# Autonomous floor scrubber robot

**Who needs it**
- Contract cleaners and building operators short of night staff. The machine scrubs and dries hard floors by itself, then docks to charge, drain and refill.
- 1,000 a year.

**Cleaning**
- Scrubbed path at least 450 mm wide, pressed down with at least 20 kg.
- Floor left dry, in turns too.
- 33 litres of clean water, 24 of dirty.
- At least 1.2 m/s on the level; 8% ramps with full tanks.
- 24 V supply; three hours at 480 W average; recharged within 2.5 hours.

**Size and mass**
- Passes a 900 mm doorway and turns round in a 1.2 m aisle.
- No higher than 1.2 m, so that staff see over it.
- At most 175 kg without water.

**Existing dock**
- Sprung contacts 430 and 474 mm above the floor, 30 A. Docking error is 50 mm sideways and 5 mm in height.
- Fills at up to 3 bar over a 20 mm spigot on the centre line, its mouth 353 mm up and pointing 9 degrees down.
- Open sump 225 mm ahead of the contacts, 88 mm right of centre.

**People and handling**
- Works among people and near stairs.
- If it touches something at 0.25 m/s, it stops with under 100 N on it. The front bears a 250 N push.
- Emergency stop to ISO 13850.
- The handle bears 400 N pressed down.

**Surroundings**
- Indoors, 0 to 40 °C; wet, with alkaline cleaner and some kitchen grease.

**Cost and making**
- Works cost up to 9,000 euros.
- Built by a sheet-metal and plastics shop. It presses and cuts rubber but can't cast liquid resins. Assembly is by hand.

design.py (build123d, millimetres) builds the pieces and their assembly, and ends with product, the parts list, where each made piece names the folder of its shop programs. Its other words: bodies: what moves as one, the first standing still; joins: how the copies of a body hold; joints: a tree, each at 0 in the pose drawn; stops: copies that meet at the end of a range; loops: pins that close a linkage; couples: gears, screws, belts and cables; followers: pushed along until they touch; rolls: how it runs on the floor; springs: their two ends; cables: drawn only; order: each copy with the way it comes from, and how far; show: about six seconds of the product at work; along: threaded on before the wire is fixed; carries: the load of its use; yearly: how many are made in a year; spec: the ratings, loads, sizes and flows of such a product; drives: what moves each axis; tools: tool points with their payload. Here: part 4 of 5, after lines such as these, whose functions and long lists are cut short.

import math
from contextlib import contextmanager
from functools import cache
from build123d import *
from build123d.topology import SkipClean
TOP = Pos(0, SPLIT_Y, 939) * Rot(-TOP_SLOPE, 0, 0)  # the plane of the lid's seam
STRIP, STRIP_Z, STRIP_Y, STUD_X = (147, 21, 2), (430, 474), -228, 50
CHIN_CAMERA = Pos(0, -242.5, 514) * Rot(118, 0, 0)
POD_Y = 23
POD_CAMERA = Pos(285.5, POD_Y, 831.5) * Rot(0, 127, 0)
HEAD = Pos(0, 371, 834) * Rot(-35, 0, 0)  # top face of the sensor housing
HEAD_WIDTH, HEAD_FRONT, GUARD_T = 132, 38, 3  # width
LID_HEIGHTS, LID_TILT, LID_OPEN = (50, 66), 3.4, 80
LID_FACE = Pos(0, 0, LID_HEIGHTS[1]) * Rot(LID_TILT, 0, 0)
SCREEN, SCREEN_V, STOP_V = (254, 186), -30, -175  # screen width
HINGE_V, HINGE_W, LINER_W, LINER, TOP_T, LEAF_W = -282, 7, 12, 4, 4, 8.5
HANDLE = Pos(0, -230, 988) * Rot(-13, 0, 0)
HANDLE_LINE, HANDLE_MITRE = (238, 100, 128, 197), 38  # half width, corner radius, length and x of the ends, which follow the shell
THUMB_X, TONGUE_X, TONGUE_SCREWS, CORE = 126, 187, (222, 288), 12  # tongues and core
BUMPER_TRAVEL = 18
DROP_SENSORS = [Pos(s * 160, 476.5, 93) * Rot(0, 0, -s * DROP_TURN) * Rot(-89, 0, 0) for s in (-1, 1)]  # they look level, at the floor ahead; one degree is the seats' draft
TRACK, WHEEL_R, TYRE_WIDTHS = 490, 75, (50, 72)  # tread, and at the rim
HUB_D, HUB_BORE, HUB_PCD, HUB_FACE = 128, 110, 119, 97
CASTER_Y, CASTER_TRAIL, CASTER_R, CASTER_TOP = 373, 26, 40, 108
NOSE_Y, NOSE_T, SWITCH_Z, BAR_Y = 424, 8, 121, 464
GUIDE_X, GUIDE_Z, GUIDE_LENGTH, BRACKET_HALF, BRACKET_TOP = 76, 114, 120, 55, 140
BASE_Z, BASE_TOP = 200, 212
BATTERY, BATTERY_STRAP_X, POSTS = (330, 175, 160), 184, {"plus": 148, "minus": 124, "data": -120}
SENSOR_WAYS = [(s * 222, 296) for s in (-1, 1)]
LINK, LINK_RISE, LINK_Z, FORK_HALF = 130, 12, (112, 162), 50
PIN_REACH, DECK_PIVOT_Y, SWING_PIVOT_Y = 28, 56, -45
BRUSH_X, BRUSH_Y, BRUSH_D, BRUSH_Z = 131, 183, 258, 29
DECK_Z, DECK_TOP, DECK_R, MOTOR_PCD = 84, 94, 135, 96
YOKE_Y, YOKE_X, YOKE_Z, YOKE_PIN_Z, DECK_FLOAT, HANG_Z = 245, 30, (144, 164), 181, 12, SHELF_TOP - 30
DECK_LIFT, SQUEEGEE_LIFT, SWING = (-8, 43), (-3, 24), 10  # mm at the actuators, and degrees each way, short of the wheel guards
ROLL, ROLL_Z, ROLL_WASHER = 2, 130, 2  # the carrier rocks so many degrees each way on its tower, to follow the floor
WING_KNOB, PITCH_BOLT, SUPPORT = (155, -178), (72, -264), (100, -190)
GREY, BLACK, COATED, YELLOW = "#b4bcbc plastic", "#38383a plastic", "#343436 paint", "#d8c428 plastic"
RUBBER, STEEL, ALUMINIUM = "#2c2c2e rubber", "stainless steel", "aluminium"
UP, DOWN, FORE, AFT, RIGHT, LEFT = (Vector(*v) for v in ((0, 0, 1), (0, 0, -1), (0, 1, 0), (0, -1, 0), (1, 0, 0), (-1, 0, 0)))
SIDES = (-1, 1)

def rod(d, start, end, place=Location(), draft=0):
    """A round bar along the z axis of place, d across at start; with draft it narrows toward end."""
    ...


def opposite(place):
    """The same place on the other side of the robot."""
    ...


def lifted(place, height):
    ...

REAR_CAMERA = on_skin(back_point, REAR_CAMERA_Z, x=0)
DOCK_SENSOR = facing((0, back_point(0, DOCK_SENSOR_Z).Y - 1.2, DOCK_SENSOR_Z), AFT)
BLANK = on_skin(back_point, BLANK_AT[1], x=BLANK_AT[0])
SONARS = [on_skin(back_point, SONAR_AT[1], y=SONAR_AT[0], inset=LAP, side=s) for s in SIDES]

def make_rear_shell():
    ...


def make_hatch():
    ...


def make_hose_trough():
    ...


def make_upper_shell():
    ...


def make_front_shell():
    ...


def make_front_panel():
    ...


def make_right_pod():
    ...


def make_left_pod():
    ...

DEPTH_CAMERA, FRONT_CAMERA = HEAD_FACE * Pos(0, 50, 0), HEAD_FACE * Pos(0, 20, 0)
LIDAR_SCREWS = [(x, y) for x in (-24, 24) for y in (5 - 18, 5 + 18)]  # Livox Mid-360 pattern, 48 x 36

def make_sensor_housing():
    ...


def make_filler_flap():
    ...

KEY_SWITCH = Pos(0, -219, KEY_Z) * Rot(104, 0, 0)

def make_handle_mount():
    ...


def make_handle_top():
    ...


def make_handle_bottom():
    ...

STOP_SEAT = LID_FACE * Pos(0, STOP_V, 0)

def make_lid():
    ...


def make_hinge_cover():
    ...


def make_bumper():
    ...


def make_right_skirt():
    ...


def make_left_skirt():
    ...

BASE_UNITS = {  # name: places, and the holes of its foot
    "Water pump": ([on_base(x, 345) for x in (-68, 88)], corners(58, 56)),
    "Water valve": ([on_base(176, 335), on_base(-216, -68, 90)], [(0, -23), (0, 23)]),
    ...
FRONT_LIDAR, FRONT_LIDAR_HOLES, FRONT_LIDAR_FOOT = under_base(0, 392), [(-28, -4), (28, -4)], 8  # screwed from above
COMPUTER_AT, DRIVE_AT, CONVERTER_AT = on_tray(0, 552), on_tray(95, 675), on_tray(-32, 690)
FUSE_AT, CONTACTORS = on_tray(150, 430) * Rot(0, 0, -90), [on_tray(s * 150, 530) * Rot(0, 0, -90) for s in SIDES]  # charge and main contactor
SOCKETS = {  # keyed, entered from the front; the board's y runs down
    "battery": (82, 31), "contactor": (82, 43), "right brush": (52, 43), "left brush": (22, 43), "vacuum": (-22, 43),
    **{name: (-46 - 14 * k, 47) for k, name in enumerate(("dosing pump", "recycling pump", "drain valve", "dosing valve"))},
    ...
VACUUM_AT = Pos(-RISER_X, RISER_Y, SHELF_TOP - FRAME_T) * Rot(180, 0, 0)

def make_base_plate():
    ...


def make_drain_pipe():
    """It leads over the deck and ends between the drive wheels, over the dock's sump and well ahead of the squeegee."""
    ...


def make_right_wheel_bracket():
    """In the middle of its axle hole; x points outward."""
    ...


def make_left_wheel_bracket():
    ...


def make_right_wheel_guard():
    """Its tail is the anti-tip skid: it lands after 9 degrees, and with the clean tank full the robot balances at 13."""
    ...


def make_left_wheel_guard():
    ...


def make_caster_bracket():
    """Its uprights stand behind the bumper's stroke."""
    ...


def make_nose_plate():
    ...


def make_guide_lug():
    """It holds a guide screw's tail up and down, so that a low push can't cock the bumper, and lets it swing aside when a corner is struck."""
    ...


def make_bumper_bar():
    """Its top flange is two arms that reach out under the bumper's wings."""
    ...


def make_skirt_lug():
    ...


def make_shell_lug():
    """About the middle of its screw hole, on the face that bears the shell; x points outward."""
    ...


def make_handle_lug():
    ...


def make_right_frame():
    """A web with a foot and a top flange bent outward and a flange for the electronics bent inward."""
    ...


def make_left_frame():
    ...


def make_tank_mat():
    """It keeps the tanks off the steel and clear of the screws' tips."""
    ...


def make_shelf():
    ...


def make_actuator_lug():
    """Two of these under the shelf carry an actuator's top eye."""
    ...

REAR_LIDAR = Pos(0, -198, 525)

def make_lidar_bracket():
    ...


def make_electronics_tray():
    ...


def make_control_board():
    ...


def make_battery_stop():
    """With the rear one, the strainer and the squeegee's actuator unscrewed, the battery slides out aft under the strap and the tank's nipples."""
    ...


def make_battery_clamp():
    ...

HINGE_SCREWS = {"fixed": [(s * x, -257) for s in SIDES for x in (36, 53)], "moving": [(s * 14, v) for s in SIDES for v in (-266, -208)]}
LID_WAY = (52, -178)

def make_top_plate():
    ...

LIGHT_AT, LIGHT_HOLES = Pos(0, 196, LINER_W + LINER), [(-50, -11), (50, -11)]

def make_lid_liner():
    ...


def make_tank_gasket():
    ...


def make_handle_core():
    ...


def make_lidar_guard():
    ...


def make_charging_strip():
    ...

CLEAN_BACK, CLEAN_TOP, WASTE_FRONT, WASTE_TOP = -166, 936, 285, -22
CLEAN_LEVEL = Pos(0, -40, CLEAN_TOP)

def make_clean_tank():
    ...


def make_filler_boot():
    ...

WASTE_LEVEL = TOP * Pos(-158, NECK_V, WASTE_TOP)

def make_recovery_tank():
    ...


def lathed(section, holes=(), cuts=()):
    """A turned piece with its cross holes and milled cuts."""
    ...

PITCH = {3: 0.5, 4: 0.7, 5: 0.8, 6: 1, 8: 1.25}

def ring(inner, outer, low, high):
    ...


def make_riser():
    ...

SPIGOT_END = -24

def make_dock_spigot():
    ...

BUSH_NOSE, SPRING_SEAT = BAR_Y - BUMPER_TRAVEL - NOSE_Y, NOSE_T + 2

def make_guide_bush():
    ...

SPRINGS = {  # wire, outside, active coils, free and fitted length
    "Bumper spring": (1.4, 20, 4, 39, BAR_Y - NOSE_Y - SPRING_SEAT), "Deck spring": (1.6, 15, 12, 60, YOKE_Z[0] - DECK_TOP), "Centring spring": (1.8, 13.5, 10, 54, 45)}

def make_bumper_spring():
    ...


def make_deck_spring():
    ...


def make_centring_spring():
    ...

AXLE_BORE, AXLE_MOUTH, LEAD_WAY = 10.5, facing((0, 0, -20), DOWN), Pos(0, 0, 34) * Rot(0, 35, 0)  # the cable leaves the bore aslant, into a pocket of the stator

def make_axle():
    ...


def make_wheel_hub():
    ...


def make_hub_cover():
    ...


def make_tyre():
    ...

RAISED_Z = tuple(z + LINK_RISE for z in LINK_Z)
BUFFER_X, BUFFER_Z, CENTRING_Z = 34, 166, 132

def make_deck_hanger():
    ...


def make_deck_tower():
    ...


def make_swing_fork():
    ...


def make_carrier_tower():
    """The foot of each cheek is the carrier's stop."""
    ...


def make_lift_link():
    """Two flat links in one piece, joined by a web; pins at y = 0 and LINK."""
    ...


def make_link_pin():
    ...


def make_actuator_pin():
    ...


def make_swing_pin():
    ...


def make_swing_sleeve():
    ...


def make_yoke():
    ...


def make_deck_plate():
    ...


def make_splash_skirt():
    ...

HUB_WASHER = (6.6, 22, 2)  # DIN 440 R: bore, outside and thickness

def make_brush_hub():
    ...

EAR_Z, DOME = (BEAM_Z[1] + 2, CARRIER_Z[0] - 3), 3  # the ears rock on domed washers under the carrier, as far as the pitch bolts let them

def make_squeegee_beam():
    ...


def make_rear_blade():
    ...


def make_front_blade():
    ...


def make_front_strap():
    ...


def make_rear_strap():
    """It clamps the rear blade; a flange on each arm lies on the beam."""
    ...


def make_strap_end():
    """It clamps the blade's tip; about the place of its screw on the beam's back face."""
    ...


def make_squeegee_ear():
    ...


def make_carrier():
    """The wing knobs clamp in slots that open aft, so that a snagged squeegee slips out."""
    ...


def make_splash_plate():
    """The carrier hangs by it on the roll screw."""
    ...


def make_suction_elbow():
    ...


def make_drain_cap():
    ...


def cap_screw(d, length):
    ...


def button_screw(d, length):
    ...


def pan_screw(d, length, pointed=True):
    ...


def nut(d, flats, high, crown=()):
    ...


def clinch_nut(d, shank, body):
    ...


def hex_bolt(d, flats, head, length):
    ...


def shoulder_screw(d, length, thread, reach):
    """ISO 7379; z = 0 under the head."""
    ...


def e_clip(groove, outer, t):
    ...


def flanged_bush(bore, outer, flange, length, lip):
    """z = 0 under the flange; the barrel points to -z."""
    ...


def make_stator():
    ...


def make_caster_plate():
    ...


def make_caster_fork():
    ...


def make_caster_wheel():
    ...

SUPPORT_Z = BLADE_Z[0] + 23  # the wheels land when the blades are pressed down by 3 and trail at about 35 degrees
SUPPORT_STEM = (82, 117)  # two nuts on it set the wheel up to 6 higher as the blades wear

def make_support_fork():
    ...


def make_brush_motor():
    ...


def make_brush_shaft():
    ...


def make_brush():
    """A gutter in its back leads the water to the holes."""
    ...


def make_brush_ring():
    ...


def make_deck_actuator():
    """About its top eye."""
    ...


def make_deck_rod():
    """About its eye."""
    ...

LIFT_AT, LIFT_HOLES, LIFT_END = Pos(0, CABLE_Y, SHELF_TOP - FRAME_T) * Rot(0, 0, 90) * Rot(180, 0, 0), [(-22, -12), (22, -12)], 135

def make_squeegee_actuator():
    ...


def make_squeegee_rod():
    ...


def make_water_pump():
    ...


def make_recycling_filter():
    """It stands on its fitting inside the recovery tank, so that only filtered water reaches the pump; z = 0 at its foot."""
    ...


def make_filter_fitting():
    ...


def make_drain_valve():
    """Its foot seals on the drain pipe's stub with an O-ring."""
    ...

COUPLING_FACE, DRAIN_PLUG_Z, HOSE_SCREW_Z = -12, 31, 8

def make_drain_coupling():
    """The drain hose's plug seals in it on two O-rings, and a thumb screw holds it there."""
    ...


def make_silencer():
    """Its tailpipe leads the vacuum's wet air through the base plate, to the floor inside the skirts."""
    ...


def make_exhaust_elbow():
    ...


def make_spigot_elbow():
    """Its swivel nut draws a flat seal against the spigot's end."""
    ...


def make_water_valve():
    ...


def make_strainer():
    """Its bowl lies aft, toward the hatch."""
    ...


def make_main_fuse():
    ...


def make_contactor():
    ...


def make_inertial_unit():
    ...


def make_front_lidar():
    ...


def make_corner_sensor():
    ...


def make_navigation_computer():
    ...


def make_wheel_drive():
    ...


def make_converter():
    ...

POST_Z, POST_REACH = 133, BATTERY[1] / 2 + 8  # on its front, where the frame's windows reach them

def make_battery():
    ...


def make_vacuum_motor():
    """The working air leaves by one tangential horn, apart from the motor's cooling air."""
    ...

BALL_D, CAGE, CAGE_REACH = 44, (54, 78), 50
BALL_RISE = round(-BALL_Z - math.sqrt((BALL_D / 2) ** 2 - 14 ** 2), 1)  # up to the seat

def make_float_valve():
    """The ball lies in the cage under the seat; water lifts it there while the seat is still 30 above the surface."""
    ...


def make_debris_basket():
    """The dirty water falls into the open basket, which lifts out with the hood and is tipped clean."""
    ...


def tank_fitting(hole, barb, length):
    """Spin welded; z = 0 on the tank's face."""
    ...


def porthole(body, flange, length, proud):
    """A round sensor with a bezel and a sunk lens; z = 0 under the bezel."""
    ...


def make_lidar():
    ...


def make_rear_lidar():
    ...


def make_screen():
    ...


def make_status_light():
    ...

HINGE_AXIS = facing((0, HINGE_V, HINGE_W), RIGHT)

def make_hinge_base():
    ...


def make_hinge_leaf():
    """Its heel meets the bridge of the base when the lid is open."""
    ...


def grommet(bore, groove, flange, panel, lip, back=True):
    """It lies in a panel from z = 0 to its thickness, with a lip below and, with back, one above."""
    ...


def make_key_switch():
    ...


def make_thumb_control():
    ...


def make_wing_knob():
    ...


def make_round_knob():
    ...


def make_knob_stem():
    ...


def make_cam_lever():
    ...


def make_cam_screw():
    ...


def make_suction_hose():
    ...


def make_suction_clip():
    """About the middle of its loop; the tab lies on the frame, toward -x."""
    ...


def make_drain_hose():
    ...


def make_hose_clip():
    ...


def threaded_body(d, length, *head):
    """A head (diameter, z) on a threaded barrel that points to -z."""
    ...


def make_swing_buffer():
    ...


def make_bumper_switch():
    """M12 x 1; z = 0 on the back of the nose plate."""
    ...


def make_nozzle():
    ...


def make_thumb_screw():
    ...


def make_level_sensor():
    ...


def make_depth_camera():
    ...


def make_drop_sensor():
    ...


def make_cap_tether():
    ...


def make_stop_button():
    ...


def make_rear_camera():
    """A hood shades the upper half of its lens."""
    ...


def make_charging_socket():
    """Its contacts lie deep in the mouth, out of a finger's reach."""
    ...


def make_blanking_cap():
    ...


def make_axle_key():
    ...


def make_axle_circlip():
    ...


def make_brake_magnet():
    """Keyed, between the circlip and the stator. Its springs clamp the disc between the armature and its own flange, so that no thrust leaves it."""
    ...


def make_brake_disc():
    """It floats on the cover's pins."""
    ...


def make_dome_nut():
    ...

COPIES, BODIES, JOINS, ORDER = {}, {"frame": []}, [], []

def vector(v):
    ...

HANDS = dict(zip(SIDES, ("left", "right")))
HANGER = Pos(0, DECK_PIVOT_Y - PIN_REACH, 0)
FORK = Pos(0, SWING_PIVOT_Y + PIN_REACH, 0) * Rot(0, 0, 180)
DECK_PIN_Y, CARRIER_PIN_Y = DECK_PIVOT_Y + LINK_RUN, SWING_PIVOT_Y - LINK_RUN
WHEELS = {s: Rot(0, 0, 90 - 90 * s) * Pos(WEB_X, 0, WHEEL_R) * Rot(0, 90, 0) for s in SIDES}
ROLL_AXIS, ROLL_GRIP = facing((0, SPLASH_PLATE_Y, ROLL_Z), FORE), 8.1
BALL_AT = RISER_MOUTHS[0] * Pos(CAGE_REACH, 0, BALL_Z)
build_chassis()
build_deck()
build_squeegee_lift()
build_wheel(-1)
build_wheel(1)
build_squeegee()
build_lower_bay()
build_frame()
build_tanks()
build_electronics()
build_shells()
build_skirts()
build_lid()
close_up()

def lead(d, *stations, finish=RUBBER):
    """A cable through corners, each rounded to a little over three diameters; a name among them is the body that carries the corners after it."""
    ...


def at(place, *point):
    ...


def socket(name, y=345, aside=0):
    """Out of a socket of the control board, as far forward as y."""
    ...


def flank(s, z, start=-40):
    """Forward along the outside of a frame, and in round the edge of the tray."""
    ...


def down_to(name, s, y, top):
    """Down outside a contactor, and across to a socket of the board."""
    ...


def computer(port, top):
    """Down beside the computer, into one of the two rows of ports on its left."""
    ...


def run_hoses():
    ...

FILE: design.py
def run_power():
    red = dict(finish="#b02820 rubber")
    plus, minus = (Vector(POSTS[pole], POST_REACH, BASE_TOP + POST_Z) for pole in ("plus", "minus"))
    live, fused = (at(FUSE_AT, x, 0, 26) for x in (-22, 22))
    (charged, docked), (fed, switched) = ([at(place, x, 0, 57) for x in (-13, 13)] for place in CONTACTORS)
    lead(8, plus, (plus.X, 262, plus.Z), (live.X, live.Y, 352), live + DOWN * 4, **red)
    lead(8, fused + UP * 4, fused + UP * 15, fed + DOWN * 20, fed + DOWN * 4, **red)
    lead(6, *socket("battery", 340, 3.6), (118, 340, 420), fused + LEFT * 32, fused + LEFT * 4, **red)
    lead(6, *socket("battery", 340, -3.6), (132, 330, 356), (minus.X - 3, 262, minus.Z + 3), minus + Vector(-3, 0, 3))
    lead(6, *socket("contactor", 362, 3.6), (118, 362, 420), fed + LEFT * 32, fed + LEFT * 4, **red)
    lead(6, *socket("contactor", 370, -3.6), (108, 370, 420), switched + LEFT * 42, switched + LEFT * 4, **red)
    lead(6, switched + UP * 4, switched + UP * 30, (141, 312, 600), (141, 312, 619), **red)
    lead(6, (132, 312, 619), (132, 312, 590), (120, 326, 560), (120, 326, 500), (131, 306, 470), (131, 306, 345), (minus.X + 3, 262, minus.Z - 3), minus + Vector(3, 0, -3))
    lead(6, fused + FORE * 6, fused + FORE * 52, (-100, 378, 500), charged + RIGHT * 26, charged + RIGHT * 4, **red)
    low, high = (Vector(s * STUD_X, STRIP_Y + 16, z) for s, z in zip(SIDES, STRIP_Z))
    lead(6, low, low + FORE * 28, (-110, -165, 425), (-205, -85, 420), *flank(-1, 420), (-200, 354, 470), docked + LEFT * 50, docked + LEFT * 4, **red)
    lead(6, high, high + FORE * 28, (110, -165, 440), (150, -135, 375), (186, -95, 352), (186, 130, 357), (132, 130, 357), minus + UP * 5)
    lead(6, at(BLANK, -5, 0, -26), at(BLANK, -5, 0, -45), (-203, -96, 480), (-213, -70, 430), *flank(-1, 430), (-184, 354, 460), charged + LEFT * 34, charged + LEFT * 4, **red)
    lead(6, at(BLANK, 5, 0, -26), at(BLANK, 5, 0, -45), (-80, -180, 505), (-40, -194, 474), high + Vector(-4, -4, 0))
    lead(6, *socket("key", 342), (190, 342, 472), (190, 342, 590), *flank(1, 620)[::-1], (204, -60, 660), (204, -60, 856), (130, -100, 942), (0, -150, 944), at(KEY_SWITCH, 0, 0, -26))
    lead(5, *socket("converter", 350), (82, 350, 590), (-8, 350, 628), (-8, 308, 628), at(CONVERTER_AT, 24, 37, 11), **red)
    lead(5, at(CONVERTER_AT, -8, 37, 11), at(COMPUTER_AT, -40, -56, 11), **red)


def run_outputs():
    for s, x, way in zip(SIDES, (110, 120), ([(110, 312, 300), (70, 272, 240), (-50, 272, 238), (-62, 135, 238)], [(120, 312, 280), (190, 250, 236), (190, 101, 238)])):
        hub = [(s * 135, 101, 238), (s * 135, 101, 172), (s * 135, 0, 172), (s * 135, 0, WHEEL_R), *(at(WHEELS[s] * LEAD_WAY, 0, 0, z) for z in (0, 32))]
        lead(8, (x, 312, 619), *way, *hub)
        gland = (s * (BRUSH_X + 23), BRUSH_Y + 12)
        plug, ahead = socket(f"{HANDS[s]} brush", 348)
        lead(6, plug, ahead, (plug.X, 348, 300), (s * 60, 280, 290), (gland[0], 258, 300), "deck", (*gland, 290), (*gland, 262))
    lead(4, *socket("brakes", 348), (-60, 348, 490), (77, 348, 560), (77, 312, 600), (77, 312, 619))
    lead(6, *socket("vacuum", 340), (-50, 335, 330), (-72, 282, 305), at(VACUUM_AT, 13.3, -41, 90))
    for name, pump in zip(("recycling pump", "dosing pump"), BASE_UNITS["Water pump"][0]):
        lead(4, *socket(name, 332), (socket(name)[0].X, 332, 348), at(pump, 0, -33, 88), at(pump, 0, -33, 49.5))
    lead(4, *socket("dosing valve", 358), (-88, 358, 350), (176, 350, 322), (176, 335, 300), (176, 335, 278))
    lead(4, *socket("drain valve", 344), (-74, 344, 345), (30, 285, 300), (45, 170, 262), (45, 140, 262))
    lead(4, *socket("fill valve"), (-186, 345, 390), (-186, 290, 350), (-186, -45, 350), (-216, -68, 345), (-216, -68, 278))
    lead(3, *socket("charge contactor", 330), (-140, 325, 440), at(CONTACTORS[0], -20.7, 10, 28))
    lead(3, *socket("main contactor", 356), (100, 356, 440), (138, 315, 485), at(CONTACTORS[1], -19.6, -12, 18))
    lead(5, *socket("deck lift", 334), (36, 334, 360), (8, 305, 338), "deck actuator", (8, 282, 338), (8, YOKE_Y + 19, 338))
    lead(5, *socket("squeegee lift", 330), (176, 336, 372), (176, 270, 366), (176, -100, 366), (70, -100, 366), at(LIFT_AT, 0, 41.5, 45))


def run_signals():
    below = lambda x: [(x, 348, 340), (x, 348, 440), (x, 325, 480), at(COMPUTER_AT, x, 56, 28)]
    lead(4, *socket("CAN", 325), at(COMPUTER_AT, SOCKETS["CAN"][0], 56, 28))
    lead(4, at(COMPUTER_AT, 15, -56, 15), (15, 312, 645), at(DRIVE_AT, -62, 30, 15))
    lead(4, (POSTS["data"], POST_REACH, BASE_TOP + POST_Z), (POSTS["data"], 116, BASE_TOP + POST_Z), (-35, 150, 310), (-35, 280, 310), *below(-5))
    lead(3, (10, 330, 232), (10, 330, 290), *below(3))
    for k, (place, depth) in enumerate(((lifted(REAR_CAMERA, 0.1), 20), (CHIN_CAMERA, 14))):
        z = 700 - 22 * k
        tail = [at(place, 0, 0, -depth), at(place, 6 * k, 0, -depth - 12 + 7 * k)] + ([(48, -214, 518), (60, -184, 600)] if k else [])
        lead(3, *tail, (85, -176, z), (203, -90, z), *flank(1, z), (190, 308 + 12 * k, 742), *computer(k, 742))
    lead(3, at(REAR_LIDAR, -20, 0, 8), (-45, -196, 533), (-60, -182, 690), (-85, -176, 690), (-203, -90, 690), *flank(-1, 690), *computer(12, 690))
    lead(3, at(DOCK_SENSOR, 0, 0, -20), at(DOCK_SENSOR, 0, 0, -42), (-85, -176, 612), (-203, -90, 604), *flank(-1, 604), *down_to("dock sensor", -1, 362, 574))
    for k, (s, camera, sonar, way, drop) in enumerate(zip(SIDES, (opposite(POD_CAMERA), POD_CAMERA), SONARS, SENSOR_WAYS, DROP_SENSORS)):
        lead(3, at(camera, 0, 0, -14), at(camera, 0, 0, -22), (s * 264, POD_Y, 861), (s * 228, POD_Y, 856), (s * 213, 90, 800), (s * 213, 286, 752), (s * 180, 308, 752), *computer(8 - 6 * k, 748))
        lead(3, at(sonar, 0, 0, -16), at(sonar, 0, 0, -32), *flank(s, 612, 160), *down_to(f"{HANDS[s]} sonar", s, 340 + 8 * k, 582))
        rise = lambda dx, top: [(way[0] + dx, way[1], 180), (way[0] + dx, way[1], 690), (s * 186, 320, top)]
        lead(3, (s * 258, 330, 180), (way[0] - 4, 330, 180), *rise(-4, 748), *computer(11 - 8 * k, 748))
        lead(3, "bumper", at(drop, 0, 0, -21), at(drop, 0, 0, -34), (s * 160, 400, 118), "frame", (s * 215, 310, 122), *rise(4, 754), *computer(9 - 4 * k, 754))
    lead(3, (0, 371, 190), (0, 346, 190), (-200, 346, 190), (-222, 300, 186), (-222, 300, 660), (-186, 320, 680), *computer(13, 680))
    lead(4, (0, NOSE_Y - 34, SWITCH_Z), (0, 330, SWITCH_Z), (30, 266, 180), (222, 274, 180), (222, 300, 180), (222, 300, 580), *down_to("bumper", 1, 363, 580))
    lead(5, at(HEAD, 0, 0, GUARD_T), at(HEAD, 0, 0, -22), (0, 338, 808), (-40, 313, 796), *computer(6, 780))
    lead(3, at(FRONT_CAMERA, 0, 0, -14), at(FRONT_CAMERA, 0, 0, -24), (8, 338, 802), (-40, 316, 788), *computer(7, 766))
    lead(4, at(DEPTH_CAMERA, -20, 0, -25), at(DEPTH_CAMERA, -20, 0, -45), (-28, 312, 784), *computer(10, 772))
    lead(3, at(CLEAN_LEVEL, 0, 0, 10), at(CLEAN_LEVEL, 0, 0, 22), (124, -46, 950), (208, -46, 850), (209, -44, 640), *flank(1, 628, 0), *down_to("clean level", 1, 358, 598))
    lead(3, at(WASTE_LEVEL, 0, 7, 7), at(WASTE_LEVEL, 0, 112, 7), (-170, 304, 790), *down_to("waste level", -1, 345, 690))
    side, turn, end, _ = HANDLE_LINE
    bow = [at(HANDLE, side - turn + turn * math.sin(a), turn - turn * math.cos(a), -8) for a in map(math.radians, range(10, 91, 16))]
    lead(2.5, at(HANDLE, THUMB_X, 0, -17), at(HANDLE, THUMB_X, 1, -8), at(HANDLE, THUMB_X + 12, 7, -7.6), *bow[1:], at(HANDLE, side - 2, end - 10, -8), at(HANDLE, side - 16, end, -8), at(HANDLE, 160, end, -8),
         (185, -72, 892), (204, -52, 850), (208, -50, 650), *flank(1, 636, 0), *down_to("thumb", 1, 353, 606))

    def from_lid(s, dx, z):
        """The loop that lies on the clean tank is drawn out through the top plate's grommet as the lid opens."""
        (x, v), lying = LID_WAY, CLEAN_TOP + 6
        loop = [(x + dx, 5 + dx, lying), (34 + s * 74 + dx, 5 + dx, lying), (34 + s * 74 + dx, -112 - dx, lying)]
        return [at(TOP, x + dx, v + 30, 30), at(TOP, x + dx, v, 30), at(TOP, x + dx, v, LINER_W), "frame", at(TOP, x + dx, v, -44), *loop, (15 + s * 135, -94, lying - 6 - 6 * s), (s * 203, -68, 866), (s * 208, -54, z + 30), *flank(s, z, 0)]

    lead(5, "lid", at(TOP * LID_FACE, 45, SCREEN_V - 50, -16), at(TOP * LID_FACE, 45, SCREEN_V - 50, -34), *from_lid(1, 5, 710), (190, 308, 760), *computer(4, 760))
    lead(4, "lid", at(TOP * STOP_SEAT, 10, 0, -34), *from_lid(-1, -5, 620)[1:], *down_to("stop", -1, 334, 590))
    lead(3, "lid", at(TOP * LIGHT_AT, 30, -5, 14), *from_lid(-1, 0, 628), *down_to("light", -1, 328, 598))


run_hoses()
run_power()
run_outputs()
run_signals()


def copies(name, shape):
    return [place * shape for place in COPIES[name]]


if __name__ == "__main__":
    assembly = Compound(children=[
        *copies("Base plate", make_base_plate()),  # Base plate
        *copies("Swing pin", make_swing_pin()),  # Swing pin
        *copies("Deck hanger", make_deck_hanger()),  # Deck hanger
        *copies("Drain pipe", make_drain_pipe()),  # Drain pipe
        *copies("Left wheel bracket", make_left_wheel_bracket()),  # Left wheel bracket
        *copies("Skirt lug", make_skirt_lug()),  # Skirt lug
        *copies("Battery stop", make_battery_stop()),  # Battery stop
        *copies("Right wheel bracket", make_right_wheel_bracket()),  # Right wheel bracket
        *copies("Caster bracket", make_caster_bracket()),  # Caster bracket
        *copies("Nose plate", make_nose_plate()),  # Nose plate
        *copies("Guide lug", make_guide_lug()),  # Guide lug
        *copies("Shell lug", make_shell_lug()),  # Shell lug
        *copies("Guide bush", make_guide_bush()),  # Guide bush
        *copies("Cable bush 20", grommet(15, 20.6, 25, 12, 2, back=False)),  # Cable bush 20
        *copies("Cable bush 34", grommet(31, 34.6, 38, 12, 2, back=False)),  # Cable bush 34
        *copies("Caster plate", make_caster_plate()),  # Caster plate
        *copies("Caster fork", make_caster_fork()),  # Caster fork
        *copies("Caster wheel", make_caster_wheel()),  # Caster wheel
        *copies("Screw M8x20", cap_screw(8, 20)),  # Screw M8x20
        *copies("Lock nut M8", nut(8, 13, 6.8, [(12.2, 6.8), (10.4, 9.2)])),  # Lock nut M8
        *copies("Deck plate", make_deck_plate()),  # Deck plate
        *copies("Deck tower", make_deck_tower()),  # Deck tower
        *copies("Lift link", make_lift_link()),  # Lift link
        *copies("Link bush", flanged_bush(10, 12, 18, 3, 1)),  # Link bush
        *copies("Link pin", make_link_pin()),  # Link pin
        *copies("Clip 8", e_clip(8, 16, 1)),  # Clip 8
        *copies("Brush motor", make_brush_motor()),  # Brush motor
        *copies("Brush shaft", make_brush_shaft()),  # Brush shaft
        *copies("Screw M6x16", cap_screw(6, 16)),  # Screw M6x16
        *copies("Brush hub", make_brush_hub()),  # Brush hub
        *copies("Drive pin", rod(6, 0, 16)),  # Drive pin
        *copies("Hub magnet", rod(12, 0, 8)),  # Hub magnet
        *copies("Wide washer M6", ring(*HUB_WASHER[:2], 0, HUB_WASHER[2])),  # Wide washer M6
        *copies("Button screw M6x12", button_screw(6, 12)),  # Button screw M6x12
        *copies("Splash skirt", make_splash_skirt()),  # Splash skirt
        *copies("Button screw M4x10", button_screw(4, 10)),  # Button screw M4x10
        *copies("Nozzle", make_nozzle()),  # Nozzle
        *copies("Deck spring", make_deck_spring()),  # Deck spring
        *copies("Yoke", make_yoke()),  # Yoke
        *copies("Yoke screw", shoulder_screw(10, 70, 8, 13)),  # Yoke screw
        *copies("Swing buffer", make_swing_buffer()),  # Swing buffer
        *copies("Screw M5x6", cap_screw(5, 6)),  # Screw M5x6
        *copies("Swing fork", make_swing_fork()),  # Swing fork
        *copies("Swing sleeve", make_swing_sleeve()),  # Swing sleeve
        *copies("Swing bush", flanged_bush(20, 23, 30, 16, 1.5)),  # Swing bush
        *copies("Thrust washer M8", ring(9, 32, 0, 2.5)),  # Thrust washer M8
        *copies("Button screw M8x16", button_screw(8, 16)),  # Button screw M8x16
        *copies("Centring spring", make_centring_spring()),  # Centring spring
        *copies("Carrier", make_carrier()),  # Carrier
        *copies("Carrier tower", make_carrier_tower()),  # Carrier tower
        *copies("Splash plate", make_splash_plate()),  # Splash plate
        *copies("Roll washer", ring(10.2, 46, 0, ROLL_WASHER)),  # Roll washer
        *copies("Roll screw", shoulder_screw(10, ROLL_GRIP, 8, 13)),  # Roll screw
        *copies("Support fork", make_support_fork()),  # Support fork
        *copies("Support wheel", ring(6.1, 40, -7, 7)),  # Support wheel
        *copies("Pitch bolt", hex_bolt(8, 13, 5.3, 35)),  # Pitch bolt
        *copies("Nut M8", nut(8, 13, 6.8)),  # Nut M8
        *copies("Dome nut M8", make_dome_nut()),  # Dome nut M8
        *copies("Axle", make_axle()),  # Axle
        *copies("Hub cover", make_hub_cover()),  # Hub cover
        *copies("Lip seal", ring(30, 40, 0, 5)),  # Lip seal
        *copies("Brake pin", rod(4, 0, 12)),  # Brake pin
        *copies("Inboard bearing inner", ring(25, 32, 0, 12)),  # Inboard bearing inner
        *copies("Inboard bearing outer", ring(32.6, 47, 0, 12)),  # Inboard bearing outer
        *copies("Axle circlip", make_axle_circlip()),  # Axle circlip
        *copies("Axle key", make_axle_key()),  # Axle key
        *copies("Brake magnet", make_brake_magnet()),  # Brake magnet
        *copies("Brake disc", make_brake_disc()),  # Brake disc
        *copies("Wheel stator", make_stator()),  # Wheel stator
        *copies("Wheel rotor", ring(99.5, HUB_BORE - 0.06, 44, 77)),  # Wheel rotor
        *copies("Encoder head", ring(25.06, 54, 66, 74)),  # Encoder head
        *copies("Encoder ring", ring(44, 56, 75, 79)),  # Encoder ring
        *copies("Wheel hub", make_wheel_hub()),  # Wheel hub
        *copies("Tyre", make_tyre()),  # Tyre
        *copies("Outboard bearing inner", ring(20, 27, 0, 12)),  # Outboard bearing inner
        *copies("Outboard bearing outer", ring(27.6, 42, 0, 12)),  # Outboard bearing outer
        *copies("Screw M4x16", cap_screw(4, 16)),  # Screw M4x16
        *copies("Cable seal", lathed([(8, 2), (14, 2), (14, 0), (AXLE_BORE + 0.6, 0), (AXLE_BORE + 0.6, -10), (8, -10)])),  # Cable seal
        *copies("Axle nut", nut(20, 30, 10)),  # Axle nut
        *copies("Left wheel guard", make_left_wheel_guard()),  # Left wheel guard
        *copies("Right wheel guard", make_right_wheel_guard()),  # Right wheel guard
        *copies("Squeegee beam", make_squeegee_beam()),  # Squeegee beam
        *copies("Blade peg", rod(4, 0, 8)),  # Blade peg
        *copies("Rear blade", make_rear_blade()),  # Rear blade
        *copies("Rear strap", make_rear_strap()),  # Rear strap
        *copies("Strap end", make_strap_end()),  # Strap end
        *copies("Front blade", make_front_blade()),  # Front blade
        *copies("Front strap", make_front_strap()),  # Front strap
        *copies("Lock nut M4", nut(4, 7, 3.2, [(6.6, 3.2), (5.6, 5)])),  # Lock nut M4
        *copies("Button screw M4x16", button_screw(4, 16)),  # Button screw M4x16
        *copies("Squeegee ear", make_squeegee_ear()),  # Squeegee ear
        *copies("Domed washer", lathed([(8.4, DOME), (12, DOME), (15, 1.9), (17, 0.6), (17, 0), (8.4, 0)])),  # Domed washer
        *copies("Cam lever", make_cam_lever()),  # Cam lever
        *copies("Cam screw", make_cam_screw()),  # Cam screw
        *copies("Button screw M5x12", button_screw(5, 12)),  # Button screw M5x12
        *copies("Round knob", make_round_knob()),  # Round knob
        *copies("Knob stem", make_knob_stem()),  # Knob stem
        *copies("Thumb screw", make_thumb_screw()),  # Thumb screw
        *copies("Wing knob", make_wing_knob()),  # Wing knob
        *copies("Suction elbow", make_suction_elbow()),  # Suction elbow
        *copies("Screw M4x40", cap_screw(4, 40)),  # Screw M4x40

        *copies("Suction hose", make_suction_hose()),  # Suction hose
        *copies("Water pump", make_water_pump()),  # Water pump
        *copies("Screw M5x10", cap_screw(5, 10)),  # Screw M5x10
        *copies("Recycling filter", make_recycling_filter()),  # Recycling filter
        *copies("Filter seal", ring(22.8, 30, 0, 12)),  # Filter seal
        *copies("Water valve", make_water_valve()),  # Water valve
        *copies("Drain valve", make_drain_valve()),  # Drain valve
        *copies("Drain coupling", make_drain_coupling()),  # Drain coupling
        *copies("Silencer", make_silencer()),  # Silencer
        *copies("Strainer", make_strainer()),  # Strainer
        *copies("Main fuse", make_main_fuse()),  # Main fuse
        *copies("Contactor", make_contactor()),  # Contactor
        *copies("Inertial unit", make_inertial_unit()),  # Inertial unit
        *copies("Front lidar", make_front_lidar()),  # Front lidar
        *copies("Corner sensor", make_corner_sensor()),  # Corner sensor
        *copies("Battery", make_battery()),  # Battery
        *copies("Battery clamp", make_battery_clamp()),  # Battery clamp
        *copies("Left frame", make_left_frame()),  # Left frame
        *copies("Right frame", make_right_frame()),  # Right frame
        *copies("Screw M8x16", cap_screw(8, 16)),  # Screw M8x16
        *copies("Shelf", make_shelf()),  # Shelf
        *copies("Actuator lug", make_actuator_lug()),  # Actuator lug
        *copies("Lidar bracket", make_lidar_bracket()),  # Lidar bracket
        *copies("Vacuum motor", make_vacuum_motor()),  # Vacuum motor
        *copies("Riser sleeve", ring(31.5, 38.5, 0, 10)),  # Riser sleeve
        *copies("Exhaust elbow", make_exhaust_elbow()),  # Exhaust elbow
        *copies("Squeegee actuator", make_squeegee_actuator()),  # Squeegee actuator
        *copies("Squeegee rod", make_squeegee_rod()),  # Squeegee rod
        *copies("Screw M5x8", cap_screw(5, 8)),  # Screw M5x8
        *copies("Deck actuator", make_deck_actuator()),  # Deck actuator
        *copies("Deck rod", make_deck_rod()),  # Deck rod
        *copies("Actuator pin", make_actuator_pin()),  # Actuator pin
        *copies("Clip 6", e_clip(6, 12, 0.7)),  # Clip 6
        *copies("Rear lidar", make_rear_lidar()),  # Rear lidar
        *copies("Button screw M4x8", button_screw(4, 8)),  # Button screw M4x8
        *copies("Tank mat", make_tank_mat()),  # Tank mat
        *copies("Clean tank", make_clean_tank()),  # Clean tank
        *copies("Hose fitting", tank_fitting(20, 9, 24)),  # Hose fitting
        *copies("Filler boot", make_filler_boot()),  # Filler boot
        *copies("Level sensor", make_level_sensor()),  # Level sensor
        *copies("Level sensor seal", lathed([(15, 2), (28, 2), (28, 0), (20.8, 0), (20.8, -9), (15, -9)])),  # Level sensor seal
        *copies("Recovery tank", make_recovery_tank()),  # Recovery tank
        *copies("Drain fitting", tank_fitting(28, 25, 30)),  # Drain fitting
        *copies("Filter fitting", make_filter_fitting()),  # Filter fitting
        *copies("Riser", make_riser()),  # Riser
        *copies("Float valve", make_float_valve()),  # Float valve
        *copies("Float ball", Solid.make_sphere(BALL_D / 2)),  # Float ball
        *copies("Debris basket", make_debris_basket()),  # Debris basket
        *copies("Riser cuff", lathed([(30.4, 18), (38, 18), (38, 0), (30, -16), (24, -16), (24, -2), (30.4, 0)])),  # Riser cuff
        *copies("Suction clip", make_suction_clip()),  # Suction clip
        *copies("Electronics tray", make_electronics_tray()),  # Electronics tray
        *copies("Standoff M3", ring(3, 4.2, 0, 12)),  # Standoff M3
        *copies("Control board", make_control_board()),  # Control board
        *copies("Pan screw M3x6", pan_screw(3, 6, pointed=False)),  # Pan screw M3x6
        *copies("Navigation computer", make_navigation_computer()),  # Navigation computer
        *copies("Wheel drive", make_wheel_drive()),  # Wheel drive
        *copies("Converter", make_converter()),  # Converter
        *copies("Button screw M5x10", button_screw(5, 10)),  # Button screw M5x10
        *copies("Handle lug", make_handle_lug()),  # Handle lug
        *copies("Upper shell", make_upper_shell()),  # Upper shell
        *copies("Left pod", make_left_pod()),  # Left pod
        *copies("Camera", porthole(11.9, 16, 14, 1.5)),  # Camera
        *copies("Right pod", make_right_pod()),  # Right pod
        *copies("Sonar", porthole(23.9, 29, 16, 3)),  # Sonar
        *copies("Filler flap", make_filler_flap()),  # Filler flap
        *copies("Handle mount", make_handle_mount()),  # Handle mount
        *copies("Key switch", make_key_switch()),  # Key switch
        *copies("Key switch nut", nut(19, 22, 3)),  # Key switch nut
        *copies("Handle bottom", make_handle_bottom()),  # Handle bottom
        *copies("Handle core", make_handle_core()),  # Handle core
        *copies("Handle top", make_handle_top()),  # Handle top
        *copies("Thumb control", make_thumb_control()),  # Thumb control
        *copies("Screw M4x20", cap_screw(4, 20)),  # Screw M4x20
        *copies("Screw M5x20", cap_screw(5, 20)),  # Screw M5x20
        *copies("Front shell", make_front_shell()),  # Front shell
        *copies("Front panel", make_front_panel()),  # Front panel
        *copies("Sensor housing", make_sensor_housing()),  # Sensor housing
        *copies("Depth camera", make_depth_camera()),  # Depth camera
        *copies("Lidar guard", make_lidar_guard()),  # Lidar guard
        *copies("Lidar", make_lidar()),  # Lidar
        *copies("Screw M3x12", cap_screw(3, 12)),  # Screw M3x12
        *copies("Tapping screw 4.8x19", pan_screw(4.8, 19)),  # Tapping screw 4.8x19
        *copies("Top plate", make_top_plate()),  # Top plate
        *copies("Clinch nut M5", clinch_nut(5, 6.4, 8.7)),  # Clinch nut M5
        *copies("Lid grommet", grommet(20, 28.5, 33, TOP_T, 2)),  # Lid grommet
        *copies("Button screw M5x16", button_screw(5, 16)),  # Button screw M5x16
        *copies("Rear shell", make_rear_shell()),  # Rear shell
        *copies("Hose trough", make_hose_trough()),  # Hose trough
        *copies("Hose clip", make_hose_clip()),  # Hose clip
        *copies("Charging strip", make_charging_strip()),  # Charging strip
        *copies("Stud M5", rod(5, 0, 16)),  # Stud M5
        *copies("Nut M5", nut(5, 8, 4.7)),  # Nut M5
        *copies("Dock spigot", make_dock_spigot()),  # Dock spigot
        *copies("Spigot nut", nut(20, 26, 8)),  # Spigot nut
        *copies("Spigot elbow", make_spigot_elbow()),  # Spigot elbow
        *copies("Rear camera", make_rear_camera()),  # Rear camera
        *copies("Dock sensor", porthole(13.9, 18, 20, 1.5)),  # Dock sensor
        *copies("Charging socket", make_charging_socket()),  # Charging socket
        *copies("Socket nut", nut(30, 36, 5)),  # Socket nut
        *copies("Blanking cap", make_blanking_cap()),  # Blanking cap
        *copies("Tapping screw 3.5x13", pan_screw(3.5, 13)),  # Tapping screw 3.5x13
        *copies("Hatch", make_hatch()),  # Hatch
        *copies("Tapping screw 2.9x9.5", pan_screw(2.9, 9.5)),  # Tapping screw 2.9x9.5
        *copies("Drain hose", make_drain_hose()),  # Drain hose
        *copies("Hose screw", threaded_body(5, 50, (12, 8), (16, 6))),  # Hose screw
        *copies("Cap tether", make_cap_tether()),  # Cap tether
        *copies("Drain cap", make_drain_cap()),  # Drain cap
        *copies("Left skirt", make_left_skirt()),  # Left skirt
        *copies("Skirt magnet", rod(15, 0, 4)),  # Skirt magnet
        *copies("Right skirt", make_right_skirt()),  # Right skirt
        *copies("Bumper switch", make_bumper_switch()),  # Bumper switch
        *copies("Switch plunger", rod(6, -8, BAR_Y - NOSE_Y)),  # Switch plunger
        *copies("Bumper spring", make_bumper_spring()),  # Bumper spring
        *copies("Bumper", make_bumper()),  # Bumper
        *copies("Drop sensor", make_drop_sensor()),  # Drop sensor
        *copies("Bumper bar", make_bumper_bar()),  # Bumper bar
        *copies("Tapping screw 3.5x16", pan_screw(3.5, 16)),  # Tapping screw 3.5x16
        *copies("Guide screw", shoulder_screw(10, GUIDE_LENGTH, 8, 13)),  # Guide screw
        *copies("Brush", make_brush()),  # Brush
        *copies("Brush ring", make_brush_ring()),  # Brush ring
        *copies("Lid liner", make_lid_liner()),  # Lid liner
        *copies("Clinch nut M4", clinch_nut(4, 5.4, 7.9)),  # Clinch nut M4
        *copies("Peg grommet", grommet(4.6, 8.4, 9.6, LINER, 1.5)),  # Peg grommet
        *copies("Hinge base", make_hinge_base()),  # Hinge base
        *copies("Hinge leaf", make_hinge_leaf()),  # Hinge leaf
        *copies("Tank gasket", make_tank_gasket()),  # Tank gasket
        *copies("Status light", make_status_light()),  # Status light
        *copies("Lid", make_lid()),  # Lid
        *copies("Insert M5", ring(5, 6, -7, 0)),  # Insert M5
        *copies("Screen", make_screen()),  # Screen
        *copies("Stop collar", ring(22.3, 60, 0, 1.5)),  # Stop collar
        *copies("Stop button", make_stop_button()),  # Stop button
        *copies("Stop button nut", ring(22, 29, 0, 5)),  # Stop button nut
        *copies("Hinge cover", make_hinge_cover()),  # Hinge cover
    ])


# ================================================================ the product
def made(material, finish, *names, **more):
    return {name: {"folder": name.lower().replace(" ", "_"), "material": material, "finish": finish, **more} for name in names}


def bought(what, finish, material, grams, *threads, **more):
    return {"bought": what, "finish": finish, "material": material, "grams": grams, **({"threads": list(threads)} if threads else {}), **more}


def stainless(size):
    """A standard fastener in A2, blackened."""
    return {"bought": size, "finish": "blackened stainless steel", "material": "stainless steel 304"}


def male(d, start, end, pitch=None):
    return {"male": True, "d": d, "pitch": pitch or PITCH[d], "from": [0, 0, start], "to": [0, 0, end]}


def female(d, start, end, pitch=None, x=0, y=0):
    return {"male": False, "d": d, "pitch": pitch or PITCH[d], "from": [x, y, start], "to": [x, y, end]}


STANDARD = {"Screw": "ISO4762", "Button screw": "ISO7380", "Pan screw": "ISO7045", "Tapping screw": "TAPPING", "Nut": "ISO4032", "Lock nut": "ISO10511", "Dome nut": "DIN1587", "Clinch nut": "CLINCH", "Clip": "DIN6799"}
HUB_MOTOR, BRAKE, ENCODER = "frameless outer-rotor servo motor 110 x 33, 24 V 200 W", "spring-applied holding brake 24 V 10 W, 12 N m, two friction faces", "magnetic ring encoder, 4096 counts, 5 V"
CASTER, SUPPORT_CASTER = "plate caster 80, 150 kg, polyurethane wheel", "stem caster 40, M8, fixed"
BRUSH_MOTOR, DISC = "planetary gear motor 24 V 150 W, 12:1, 240 rpm", "disc brush 10 inch with nylon bristles and a steel drive ring"
DECK_ACTUATOR, SQUEEGEE_ACTUATOR = "linear actuator 24 V 30 W, 750 N, self-locking", "linear actuator 24 V 15 W, 300 N, self-locking"
FLOAT_SWITCH, FLOAT_VALVE = "float switch 24 V with push-in grommet", "float shut-off cage 32 with ball"
CARTRIDGE, PLUNGER_SWITCH = "pleated filter cartridge 10 inch with seal", "plunger limit switch 24 V, M12, sealed, 1 mm to trip and 20 mm overtravel"
HINGE, ADJUSTER = "torque hinge 12 N m with a stop", "knurled screw M5 on a stem"

PIECES = {
    **made("ABS", GREY, "Upper shell", "Front shell", "Right pod", "Left pod"),
    **made("ABS", BLACK, "Rear shell", "Hatch", "Hose trough", "Front panel", "Sensor housing", "Handle mount", "Handle top", "Handle bottom", "Lid", "Hinge cover", "Bumper", "Right skirt", "Left skirt"),
    **made("mild steel S235", COATED, "Base plate", "Right wheel bracket", "Left wheel bracket", "Right wheel guard", "Left wheel guard", "Caster bracket", "Nose plate", "Guide lug", "Bumper bar", "Skirt lug",
           "Shell lug", "Handle lug", "Right frame", "Left frame", "Shelf", "Actuator lug", "Lidar bracket", "Battery clamp", "Battery stop", "Deck hanger", "Deck tower", "Swing fork",
           "Carrier tower", "Carrier", "Splash plate", "Lidar guard", "Deck plate", "Swing sleeve", "Hub cover"),
    **made("stainless steel 304", STEEL, "Link pin", "Front strap", *SPRINGS),
    **made("stainless steel 304", COATED, "Rear strap", "Strap end", "Lift link", "Swing pin", "Drain pipe"),
    **made("steel C45", "zinc steel", "Axle", "Actuator pin"), **made("cast iron", COATED, "Wheel hub"),
    **made("aluminium 6061-T6", ALUMINIUM, "Yoke", "Brush hub"),
    **made("aluminium 6061-T6", COATED, "Squeegee ear", "Handle core", "Top plate"),
    **made("aluminium 5052-H32", COATED, "Lid liner", "Electronics tray"),
    **made("aluminium A380", COATED, "Squeegee beam"),
    **made("copper", "nickel", "Charging strip"),
    **made("HDPE", "#2e3236 plastic", "Clean tank"), **made("HDPE", "#4a4e50 plastic", "Recovery tank", "Riser"),
    **made("acetal (POM)", BLACK, "Dock spigot", threads=[male(20, -3.5, SPIGOT_END, 1.5)]), **made("acetal (POM)", BLACK, "Guide bush"),
    **made("PP", "#1868d0 plastic", "Suction elbow"), **made("PP", YELLOW, "Drain cap"),
    **made("rubber EPDM", RUBBER, "Filler flap", "Splash skirt", "Tank mat"), **made("foam", RUBBER, "Tank gasket", "Filler boot"),
    **made("rubber NBR", RUBBER, "Tyre"),
    **made("rubber NBR", "#55b0e4 rubber", "Rear blade", "Front blade"),
    **made("FR4", "green", "Control board"),

    **{name: stainless(f"{STANDARD[kind]} {size}") for name in COPIES for kind, size in [name.rpartition(" ")[::2]] if kind in STANDARD},
    "Axle nut": stainless("ISO4035 M20x1.5"), "Pitch bolt": stainless("ISO4017 M8x35"), "Drive pin": stainless("ISO2338 6x16"), "Blade peg": stainless("ISO2338 4x8"), "Brake pin": {"bought": "ISO2338 4x12"},
    "Insert M5": {"bought": "INSERT M5x7"}, "Standoff M3": {"bought": "STANDOFF M3x12"}, "Hub magnet": {"bought": "MAGNET 12x8"}, "Skirt magnet": {"bought": "MAGNET 15x4"},
    **{f"{side} bearing {race}": {"bought": f"BEARING {size}"} for side, size in (("Inboard", 6005), ("Outboard", 6004)) for race in ("inner", "outer")},
    "Yoke screw": bought("shoulder screw ISO 7379 10 x 70, M8", STEEL, "stainless steel 304", 58, male(8, -70, -83)),
    "Guide screw": bought("shoulder screw ISO 7379 10 x 120, M8", STEEL, "stainless steel 304", 88, male(8, -GUIDE_LENGTH, -GUIDE_LENGTH - 13)),
    "Roll screw": bought("shoulder screw ISO 7379 10 x 8, M8", STEEL, "stainless steel 304", 19, male(8, -ROLL_GRIP, -ROLL_GRIP - 13)),
    "Roll washer": bought("polymer thrust washer 10 x 46 x 2", "#55585a plastic", "acetal (POM)", 4), "Domed washer": bought("spherical washer DIN 6319 C 8.4", STEEL, "stainless steel 304", 3),
    "Wide washer M6": bought("washer DIN 440 6.6 x 22", STEEL, "stainless steel 304", 5.5),
    "Thrust washer M8": bought("washer DIN 440 9 x 32", STEEL, "stainless steel 304", 14), "Axle key": bought("parallel key DIN 6885 A 6 x 6 x 30", "steel", "steel C45", 8),
    "Stud M5": bought("threaded stud M5 x 16", "brass", "brass C360", 2.6, male(5, 1, 16)), "Lip seal": bought("shaft seal 30 x 40 x 5", RUBBER, "rubber NBR", 5),
    "Cable seal": bought("sealing bush for a cable of 8", RUBBER, "rubber NBR", 1),
    "Axle circlip": bought("circlip DIN 471 25 x 1.2", "blackened steel", "spring steel", 2, flexible=True),
    "Link bush": bought("flanged polymer bush 10 x 12 x 3", "#55585a plastic", "acetal (POM)", 1), "Swing bush": bought("flanged polymer bush 20 x 23 x 16", "#55585a plastic", "acetal (POM)", 3),
    "Swing buffer": bought("rubber buffer 16 x 38, M5", RUBBER, "rubber NR", 14, male(5, 0, -6)),

    "Wheel stator": bought(HUB_MOTOR, "copper", "electrical steel M270-35A", 1350), "Wheel rotor": bought(HUB_MOTOR, "steel", "mild steel S235", 440),
    "Brake magnet": bought(BRAKE, "zinc steel", "mild steel S235", 620), "Brake disc": bought(BRAKE, "#6a5a48 plastic", "bakelite", 60),
    "Encoder head": bought(ENCODER, "green", "FR4", 15), "Encoder ring": bought(ENCODER, "steel", "stainless steel 430", 25),
    "Caster plate": bought(CASTER, "blackened steel", "mild steel S235", 380), "Caster fork": bought(CASTER, "blackened steel", "mild steel S235", 420), "Caster wheel": bought(CASTER, RUBBER, "TPU", 260),
    "Support fork": bought(SUPPORT_CASTER, "blackened steel", "mild steel S235", 85, male(8, *SUPPORT_STEM)), "Support wheel": bought(SUPPORT_CASTER, RUBBER, "TPU", 20),
    "Brush motor": bought(BRUSH_MOTOR, COATED, "mild steel S235", 3300), "Brush shaft": bought(BRUSH_MOTOR, "steel", "steel C45", 180, female(6, 62.3, 78)),
    "Brush": bought(DISC, "#48484a plastic", "PP", 850), "Brush ring": bought(DISC, "zinc steel", "mild steel S235", 75),
    "Deck actuator": bought(DECK_ACTUATOR, ALUMINIUM, "aluminium 6063-T6", 950), "Deck rod": bought(DECK_ACTUATOR, STEEL, "stainless steel 304", 200),
    "Squeegee actuator": bought(SQUEEGEE_ACTUATOR, ALUMINIUM, "aluminium 6063-T6", 480), "Squeegee rod": bought(SQUEEGEE_ACTUATOR, STEEL, "stainless steel 304", 80),
    "Hinge base": bought(HINGE, STEEL, "stainless steel 304", 130), "Hinge leaf": bought(HINGE, STEEL, "stainless steel 304", 230, *(female(5, 5, LINER_W, x=x, y=y) for x, y in HINGE_SCREWS["moving"])),

    "Battery": bought("lithium iron phosphate battery 24 V 60 Ah with protection circuit, thermistor and terminal boots", "#24303c plastic", "ABS", 16000),
    "Main fuse": bought("fuse 80 A in holder with terminal boots", BLACK, "PA6-GF30", 70), "Contactor": bought("sealed contactor 24 V 100 A with terminal boots", BLACK, "PA6-GF30", 380),
    "Converter": bought("converter 24 V to 12 V 120 W", ALUMINIUM, "aluminium A380", 320), "Wheel drive": bought("two-axis servo drive 24 V 2 x 30 A, CAN", COATED, "aluminium 6063-T6", 520),
    "Navigation computer": bought("fanless computer 12 V 40 W", COATED, "aluminium 6063-T6", 1300), "Inertial unit": bought("inertial sensor 5 V", BLACK, "ABS", 40),
    "Vacuum motor": bought("tangential bypass vacuum motor 24 V 300 W", "zinc steel", "steel DC01", 2300), "Water pump": bought("diaphragm pump 24 V 25 W", BLACK, "PP", 620),
    "Water valve": bought("solenoid valve 24 V 5 W", BLACK, "PA6-GF30", 160), "Drain valve": bought("motorised ball valve 24 V 5 W, bore 19, spring return to shut", BLACK, "PP", 420),
    "Recycling filter": bought(CARTRIDGE, "#3060a8 plastic", "PP", 220), "Filter seal": bought(CARTRIDGE, RUBBER, "rubber EPDM", 4),
    "Silencer": bought("exhaust silencer 38, foam lined", BLACK, "PP", 160), "Exhaust elbow": bought("hose elbow 38", RUBBER, "rubber EPDM", 55),
    "Drain coupling": bought("flange coupling 26 with hose barb 25", BLACK, "PP", 60, {**female(5, 0, 0), "from": [COUPLING_FACE, 0, HOSE_SCREW_Z], "to": [COUPLING_FACE + 16, 0, HOSE_SCREW_Z]}),
    "Hose screw": bought("thumb screw M5 x 50", BLACK, "stainless steel 304", 12, male(5, -25, -50)),
    "Spigot elbow": bought("swivel elbow M20 x 1.5 with flat seal and hose barb 10, 10 bar", "brass", "brass CW617N", 45, female(20, SPIGOT_END, SPIGOT_END + 10, 1.5)),
    "Strainer": bought("inline strainer, 80 mesh, which shuts its inlet when the bowl is unscrewed", BLACK, "PP", 90), "Nozzle": bought("hose nipple 8, M8", "brass", "brass C360", 14, male(8, 0, -10)),
    "Hose fitting": bought("spin-weld hose nipple 9", BLACK, "HDPE", 6), "Drain fitting": bought("spin-weld hose nipple 25", BLACK, "HDPE", 14),
    "Filter fitting": bought("spin-weld hose nipple 9 with filter stub 24", BLACK, "HDPE", 18),
    "Level sensor": bought(FLOAT_SWITCH, "#e4e6e2 plastic", "PP", 22), "Level sensor seal": bought(FLOAT_SWITCH, RUBBER, "rubber EPDM", 3),
    "Riser sleeve": bought("rubber sleeve 32 x 38", RUBBER, "rubber EPDM", 4), "Riser cuff": bought("reducing hose cuff 32 to 24", RUBBER, "rubber EPDM", 13),
    "Suction clip": bought("rubber-lined pipe clip DIN 3016 24 x 12", STEEL, "stainless steel 304", 12),
    "Lid grommet": bought("cable grommet 28", RUBBER, "rubber EPDM", 4), "Peg grommet": bought("grommet 8", RUBBER, "rubber EPDM", 0.4),
    "Cable bush 20": bought("cable bush 20", RUBBER, "rubber EPDM", 3), "Cable bush 34": bought("cable bush 34", RUBBER, "rubber EPDM", 4),
    "Hose clip": bought("push-in spring clip for hose 36", BLACK, "PA6", 4), "Debris basket": bought("inlet hood 32 with debris basket, slots 1.5", BLACK, "PP", 90),
    "Float valve": bought(FLOAT_VALVE, BLACK, "PP", 95), "Float ball": bought(FLOAT_VALVE, "#e4e6e2 plastic", "PP", 14),
    "Suction hose": bought("corrugated suction hose 28 with cuff", RUBBER, "TPU", 110), "Drain hose": bought("corrugated drain hose 36 with plug-in elbow and cuff", RUBBER, "TPU", 290),
    "Cap tether": bought("cap retaining ring 36", YELLOW, "TPE", 3), "Blanking cap": bought("dust cap for a socket of 22", RUBBER, "rubber EPDM", 8),
    "Charging socket": bought("charging socket 24 V 30 A, M30, touch proof", BLACK, "PA6-GF30", 40, male(30, 0, -18, 1.5)), "Socket nut": bought("plastic lock nut M30 x 1.5", BLACK, "PA6", 5, female(30, 0, 5, 1.5)),
    "Spigot nut": bought("plastic lock nut M20 x 1.5", BLACK, "PA6", 4, female(20, 0, 8, 1.5)),

    "Lidar": bought("3D lidar 12 V 6.5 W", "#2e2e30 paint", "aluminium A380", 265, *(female(3, 0, 7, x=x, y=y) for x, y in LIDAR_SCREWS)),
    "Front lidar": bought("planar lidar 5 V 1 W", BLACK, "PC", 50, *(female(5, 0, FRONT_LIDAR_FOOT, x=x, y=y) for x, y in FRONT_LIDAR_HOLES)),
    "Rear lidar": bought("planar lidar 5 V 1 W, tall", BLACK, "PC", 55),
    "Depth camera": bought("depth camera 5 V 2 W", "#141416 plastic", "PC", 75), "Drop sensor": bought("cliff camera 5 V 1 W, field 60 degrees high", "#141416 plastic", "PC", 35),
    "Corner sensor": bought("side depth camera 5 V 1 W", "#141416 plastic", "PC", 70), "Camera": bought("panel camera 5 V 1 W, 12", "#141416 plastic", "PC", 8),
    "Rear camera": bought("wide-angle panel camera 5 V 1 W, 24", "#202022 plastic", "PC", 25), "Sonar": bought("ultrasonic sensor 5 V, 24", "#202022 plastic", "PBT-GF30", 18),
    "Dock sensor": bought("infrared dock sensor 5 V, 14", "#202022 plastic", "PC", 8),
    "Bumper switch": bought(PLUNGER_SWITCH, "nickel", "brass C360", 35, male(12, -10, NOSE_T, 1)), "Switch plunger": bought(PLUNGER_SWITCH, STEEL, "stainless steel 303", 10),
    "Screen": bought("touch screen 10.1 inch 12 V 6 W", "#101012 plastic", "glass", 520), "Status light": bought("LED bar 24 V 2 W", "#dfe8f0 plastic", "PC", 40),
    "Stop button": bought("emergency stop switch 22, two break contacts", "#d82820 plastic", "PA6", 60, male(22, 0, -20, 1)), "Stop collar": bought("emergency stop legend ring 60", YELLOW, "ABS", 4),
    "Stop button nut": bought("ring nut M22 x 1", BLACK, "PA6", 3, female(22, 0, 5, 1)),
    "Key switch": bought("rotary main switch 19, 24 V 10 A, two poles: off, run, push", BLACK, "zinc", 45, male(19, 0, -16, 1)), "Key switch nut": bought("ring nut M19 x 1", "nickel", "brass C360", 3, female(19, 0, 3, 1)),
    "Thumb control": bought("thumb throttle 5 V", "#2c2c2e plastic", "PA6", 70),
    "Wing knob": bought("wing screw M8 x 25, stainless", YELLOW, "PA6-GF30", 25, male(8, 0, -25)), "Round knob": bought(ADJUSTER, YELLOW, "PA6-GF30", 13), "Knob stem": bought(ADJUSTER, STEEL, "stainless steel 303", 12, male(5, 0, -11)),
    "Cam lever": bought("clamp lever M5 with eccentric collar", YELLOW, "PA6-GF30", 9, male(5, -2, -11)), "Cam screw": bought("eccentric clamp screw M5", "blackened stainless steel", "stainless steel 304", 4, male(5, -2, -11)),
    "Thumb screw": bought("thumb screw M5", YELLOW, "PA6", 4, male(5, 0, -11))}


def joint(name, kind, on, moves, at, axis, span=None, **more):
    return {"name": name, "type": kind, "on": on, "moves": moves, "at": vector(at), "axis": vector(axis), **({"range": list(span)} if span else {}), **more}


def parallel_links(name, on, carried, pivot_y, pin_y, axis):
    """The hinges of a lift: both links on their pivots, and what they carry on the lower one."""
    return [joint(f"{name} lower link", "hinge", on, f"{name} lower link", (0, pivot_y, LINK_Z[0]), axis),
            joint(f"{name} upper link", "hinge", on, f"{name} upper link", (0, pivot_y, LINK_Z[1]), axis),
            joint(f"{name} level", "hinge", f"{name} lower link", carried, (0, pin_y, RAISED_Z[0]), axis)]


JOINTS = [
    *(joint(f"{HANDS[s]} wheel", "hinge", "frame", f"{HANDS[s]} wheel", (s * TRACK / 2, 0, WHEEL_R), LEFT) for s in SIDES),
    joint("caster swivel", "hinge", "frame", "caster", (0, CASTER_Y, CASTER_TOP - 12), UP),
    joint("caster wheel", "hinge", "caster", "caster wheel", (-CASTER_TRAIL, CASTER_Y, CASTER_R), FORE),
    *parallel_links("deck", "frame", "deck", DECK_PIVOT_Y, DECK_PIN_Y, LEFT),
    joint("deck float", "slide", "deck", "yoke", (0, YOKE_Y, YOKE_Z[1]), DOWN, (0, DECK_FLOAT)),
    joint("deck actuator", "hinge", "frame", "deck actuator", (0, YOKE_Y, HANG_Z), RIGHT),
    joint("deck lift", "slide", "deck actuator", "deck rod", (0, YOKE_Y, HANG_Z - 120), DOWN, DECK_LIFT),
    *(joint(f"{HANDS[s]} brush", "hinge", "deck", f"{HANDS[s]} brush", (s * BRUSH_X, BRUSH_Y, DECK_TOP), UP * s) for s in SIDES),
    joint("squeegee swing", "hinge", "frame", "swing", (0, 0, 143), UP, (-SWING, SWING)),
    *parallel_links("squeegee", "swing", "squeegee tower", SWING_PIVOT_Y, CARRIER_PIN_Y, RIGHT),
    joint("squeegee roll", "hinge", "squeegee tower", "squeegee", ROLL_AXIS.position, FORE, (-ROLL, ROLL), holds_by="load"),
    joint("squeegee lift", "slide", "frame", "squeegee rod", lifted(LIFT_AT, 100).position, DOWN, SQUEEGEE_LIFT),
    *(joint(f"{HANDS[s]} support wheel", "hinge", "squeegee", f"{HANDS[s]} support wheel", (s * SUPPORT[0], SUPPORT[1], SUPPORT_Z), LEFT) for s in SIDES),
    joint("bumper", "slide", "frame", "bumper", (0, NOSE_Y, GUIDE_Z), AFT, (0, BUMPER_TRAVEL)),
    joint("switch plunger", "slide", "frame", "switch plunger", (0, NOSE_Y, SWITCH_Z), AFT, (0, BUMPER_TRAVEL)),
    joint("float ball", "slide", "frame", "float ball", BALL_AT.position, UP, (0, BALL_RISE), holds_by="load"),
    joint("lid", "hinge", "frame", "lid", (TOP * HINGE_AXIS).position, RIGHT, (0, LID_OPEN), holds_by=["Hinge base-1", "Hinge leaf-1"])]

product = {
    "name": "Floor scrubbing robot",
    "yearly": 1000,
    "pieces": PIECES, "bodies": BODIES, "joins": JOINS, "joints": JOINTS, "order": ORDER,
    "loops": [{"between": ["deck upper link", "deck"], "at": [0, DECK_PIN_Y, RAISED_Z[1]], "axis": [1, 0, 0]},
              {"between": ["deck rod", "yoke"], "at": [0, YOKE_Y, YOKE_PIN_Z], "axis": [1, 0, 0]},
              {"between": ["squeegee upper link", "squeegee tower"], "at": [0, CARRIER_PIN_Y, RAISED_Z[1]], "axis": [1, 0, 0]}],
    "couples": [{"follows": "squeegee upper link", "drive": "squeegee lift", "ratio": math.degrees(2 / LINK), "cable": True}],
    "followers": [{"joint": "deck float", "between": ["Yoke-1", "Yoke screw-1"], "toward": -1},
                  {"joint": "switch plunger", "between": ["Switch plunger-1", "Bumper bar-1"], "toward": -1}],
    "stops": [{"joint": "lid", "at": LID_OPEN, "between": ["Hinge leaf-1", "Hinge base-1"]}, {"joint": "deck float", "at": 0, "between": ["Yoke-1", "Yoke screw-1"]},
              {"joint": "bumper", "at": 0, "between": ["Guide screw-1", "Guide lug-1"]}, {"joint": "bumper", "at": BUMPER_TRAVEL, "between": ["Bumper bar-1", "Guide bush-1"]},
              *({"joint": "squeegee swing", "at": s * SWING, "between": ["Swing fork-1", f"Swing buffer-{k}"]} for k, s in ((1, -1), (2, 1))),
              *({"joint": "squeegee roll", "at": s * ROLL, "between": ["Carrier-1", "Carrier tower-1"]} for s in SIDES)],

    "springs": [*({"copy": f"Deck spring-{k}", "from": ["deck", [s * YOKE_X, YOKE_Y, DECK_TOP]], "to": ["yoke", [s * YOKE_X, YOKE_Y, YOKE_Z[0]]]} for k, s in enumerate(SIDES, 1)),
                *({"copy": f"Bumper spring-{k}", "from": ["frame", [s * GUIDE_X, NOSE_Y + SPRING_SEAT, GUIDE_Z]], "to": ["bumper", [s * GUIDE_X, BAR_Y, GUIDE_Z]]} for k, s in enumerate(SIDES, 1)),
                *({"copy": f"Centring spring-{k}", "from": ["frame", [s * BUFFER_X, HANGER.position.Y, CENTRING_Z]], "to": ["swing", [s * BUFFER_X, FORK.position.Y, CENTRING_Z]]} for k, s in enumerate(SIDES, 1))],
    "rolls": {"along": [0, 1, 0], "wheels": [["left wheel", "Tyre-1"], ["right wheel", "Tyre-2"]]},
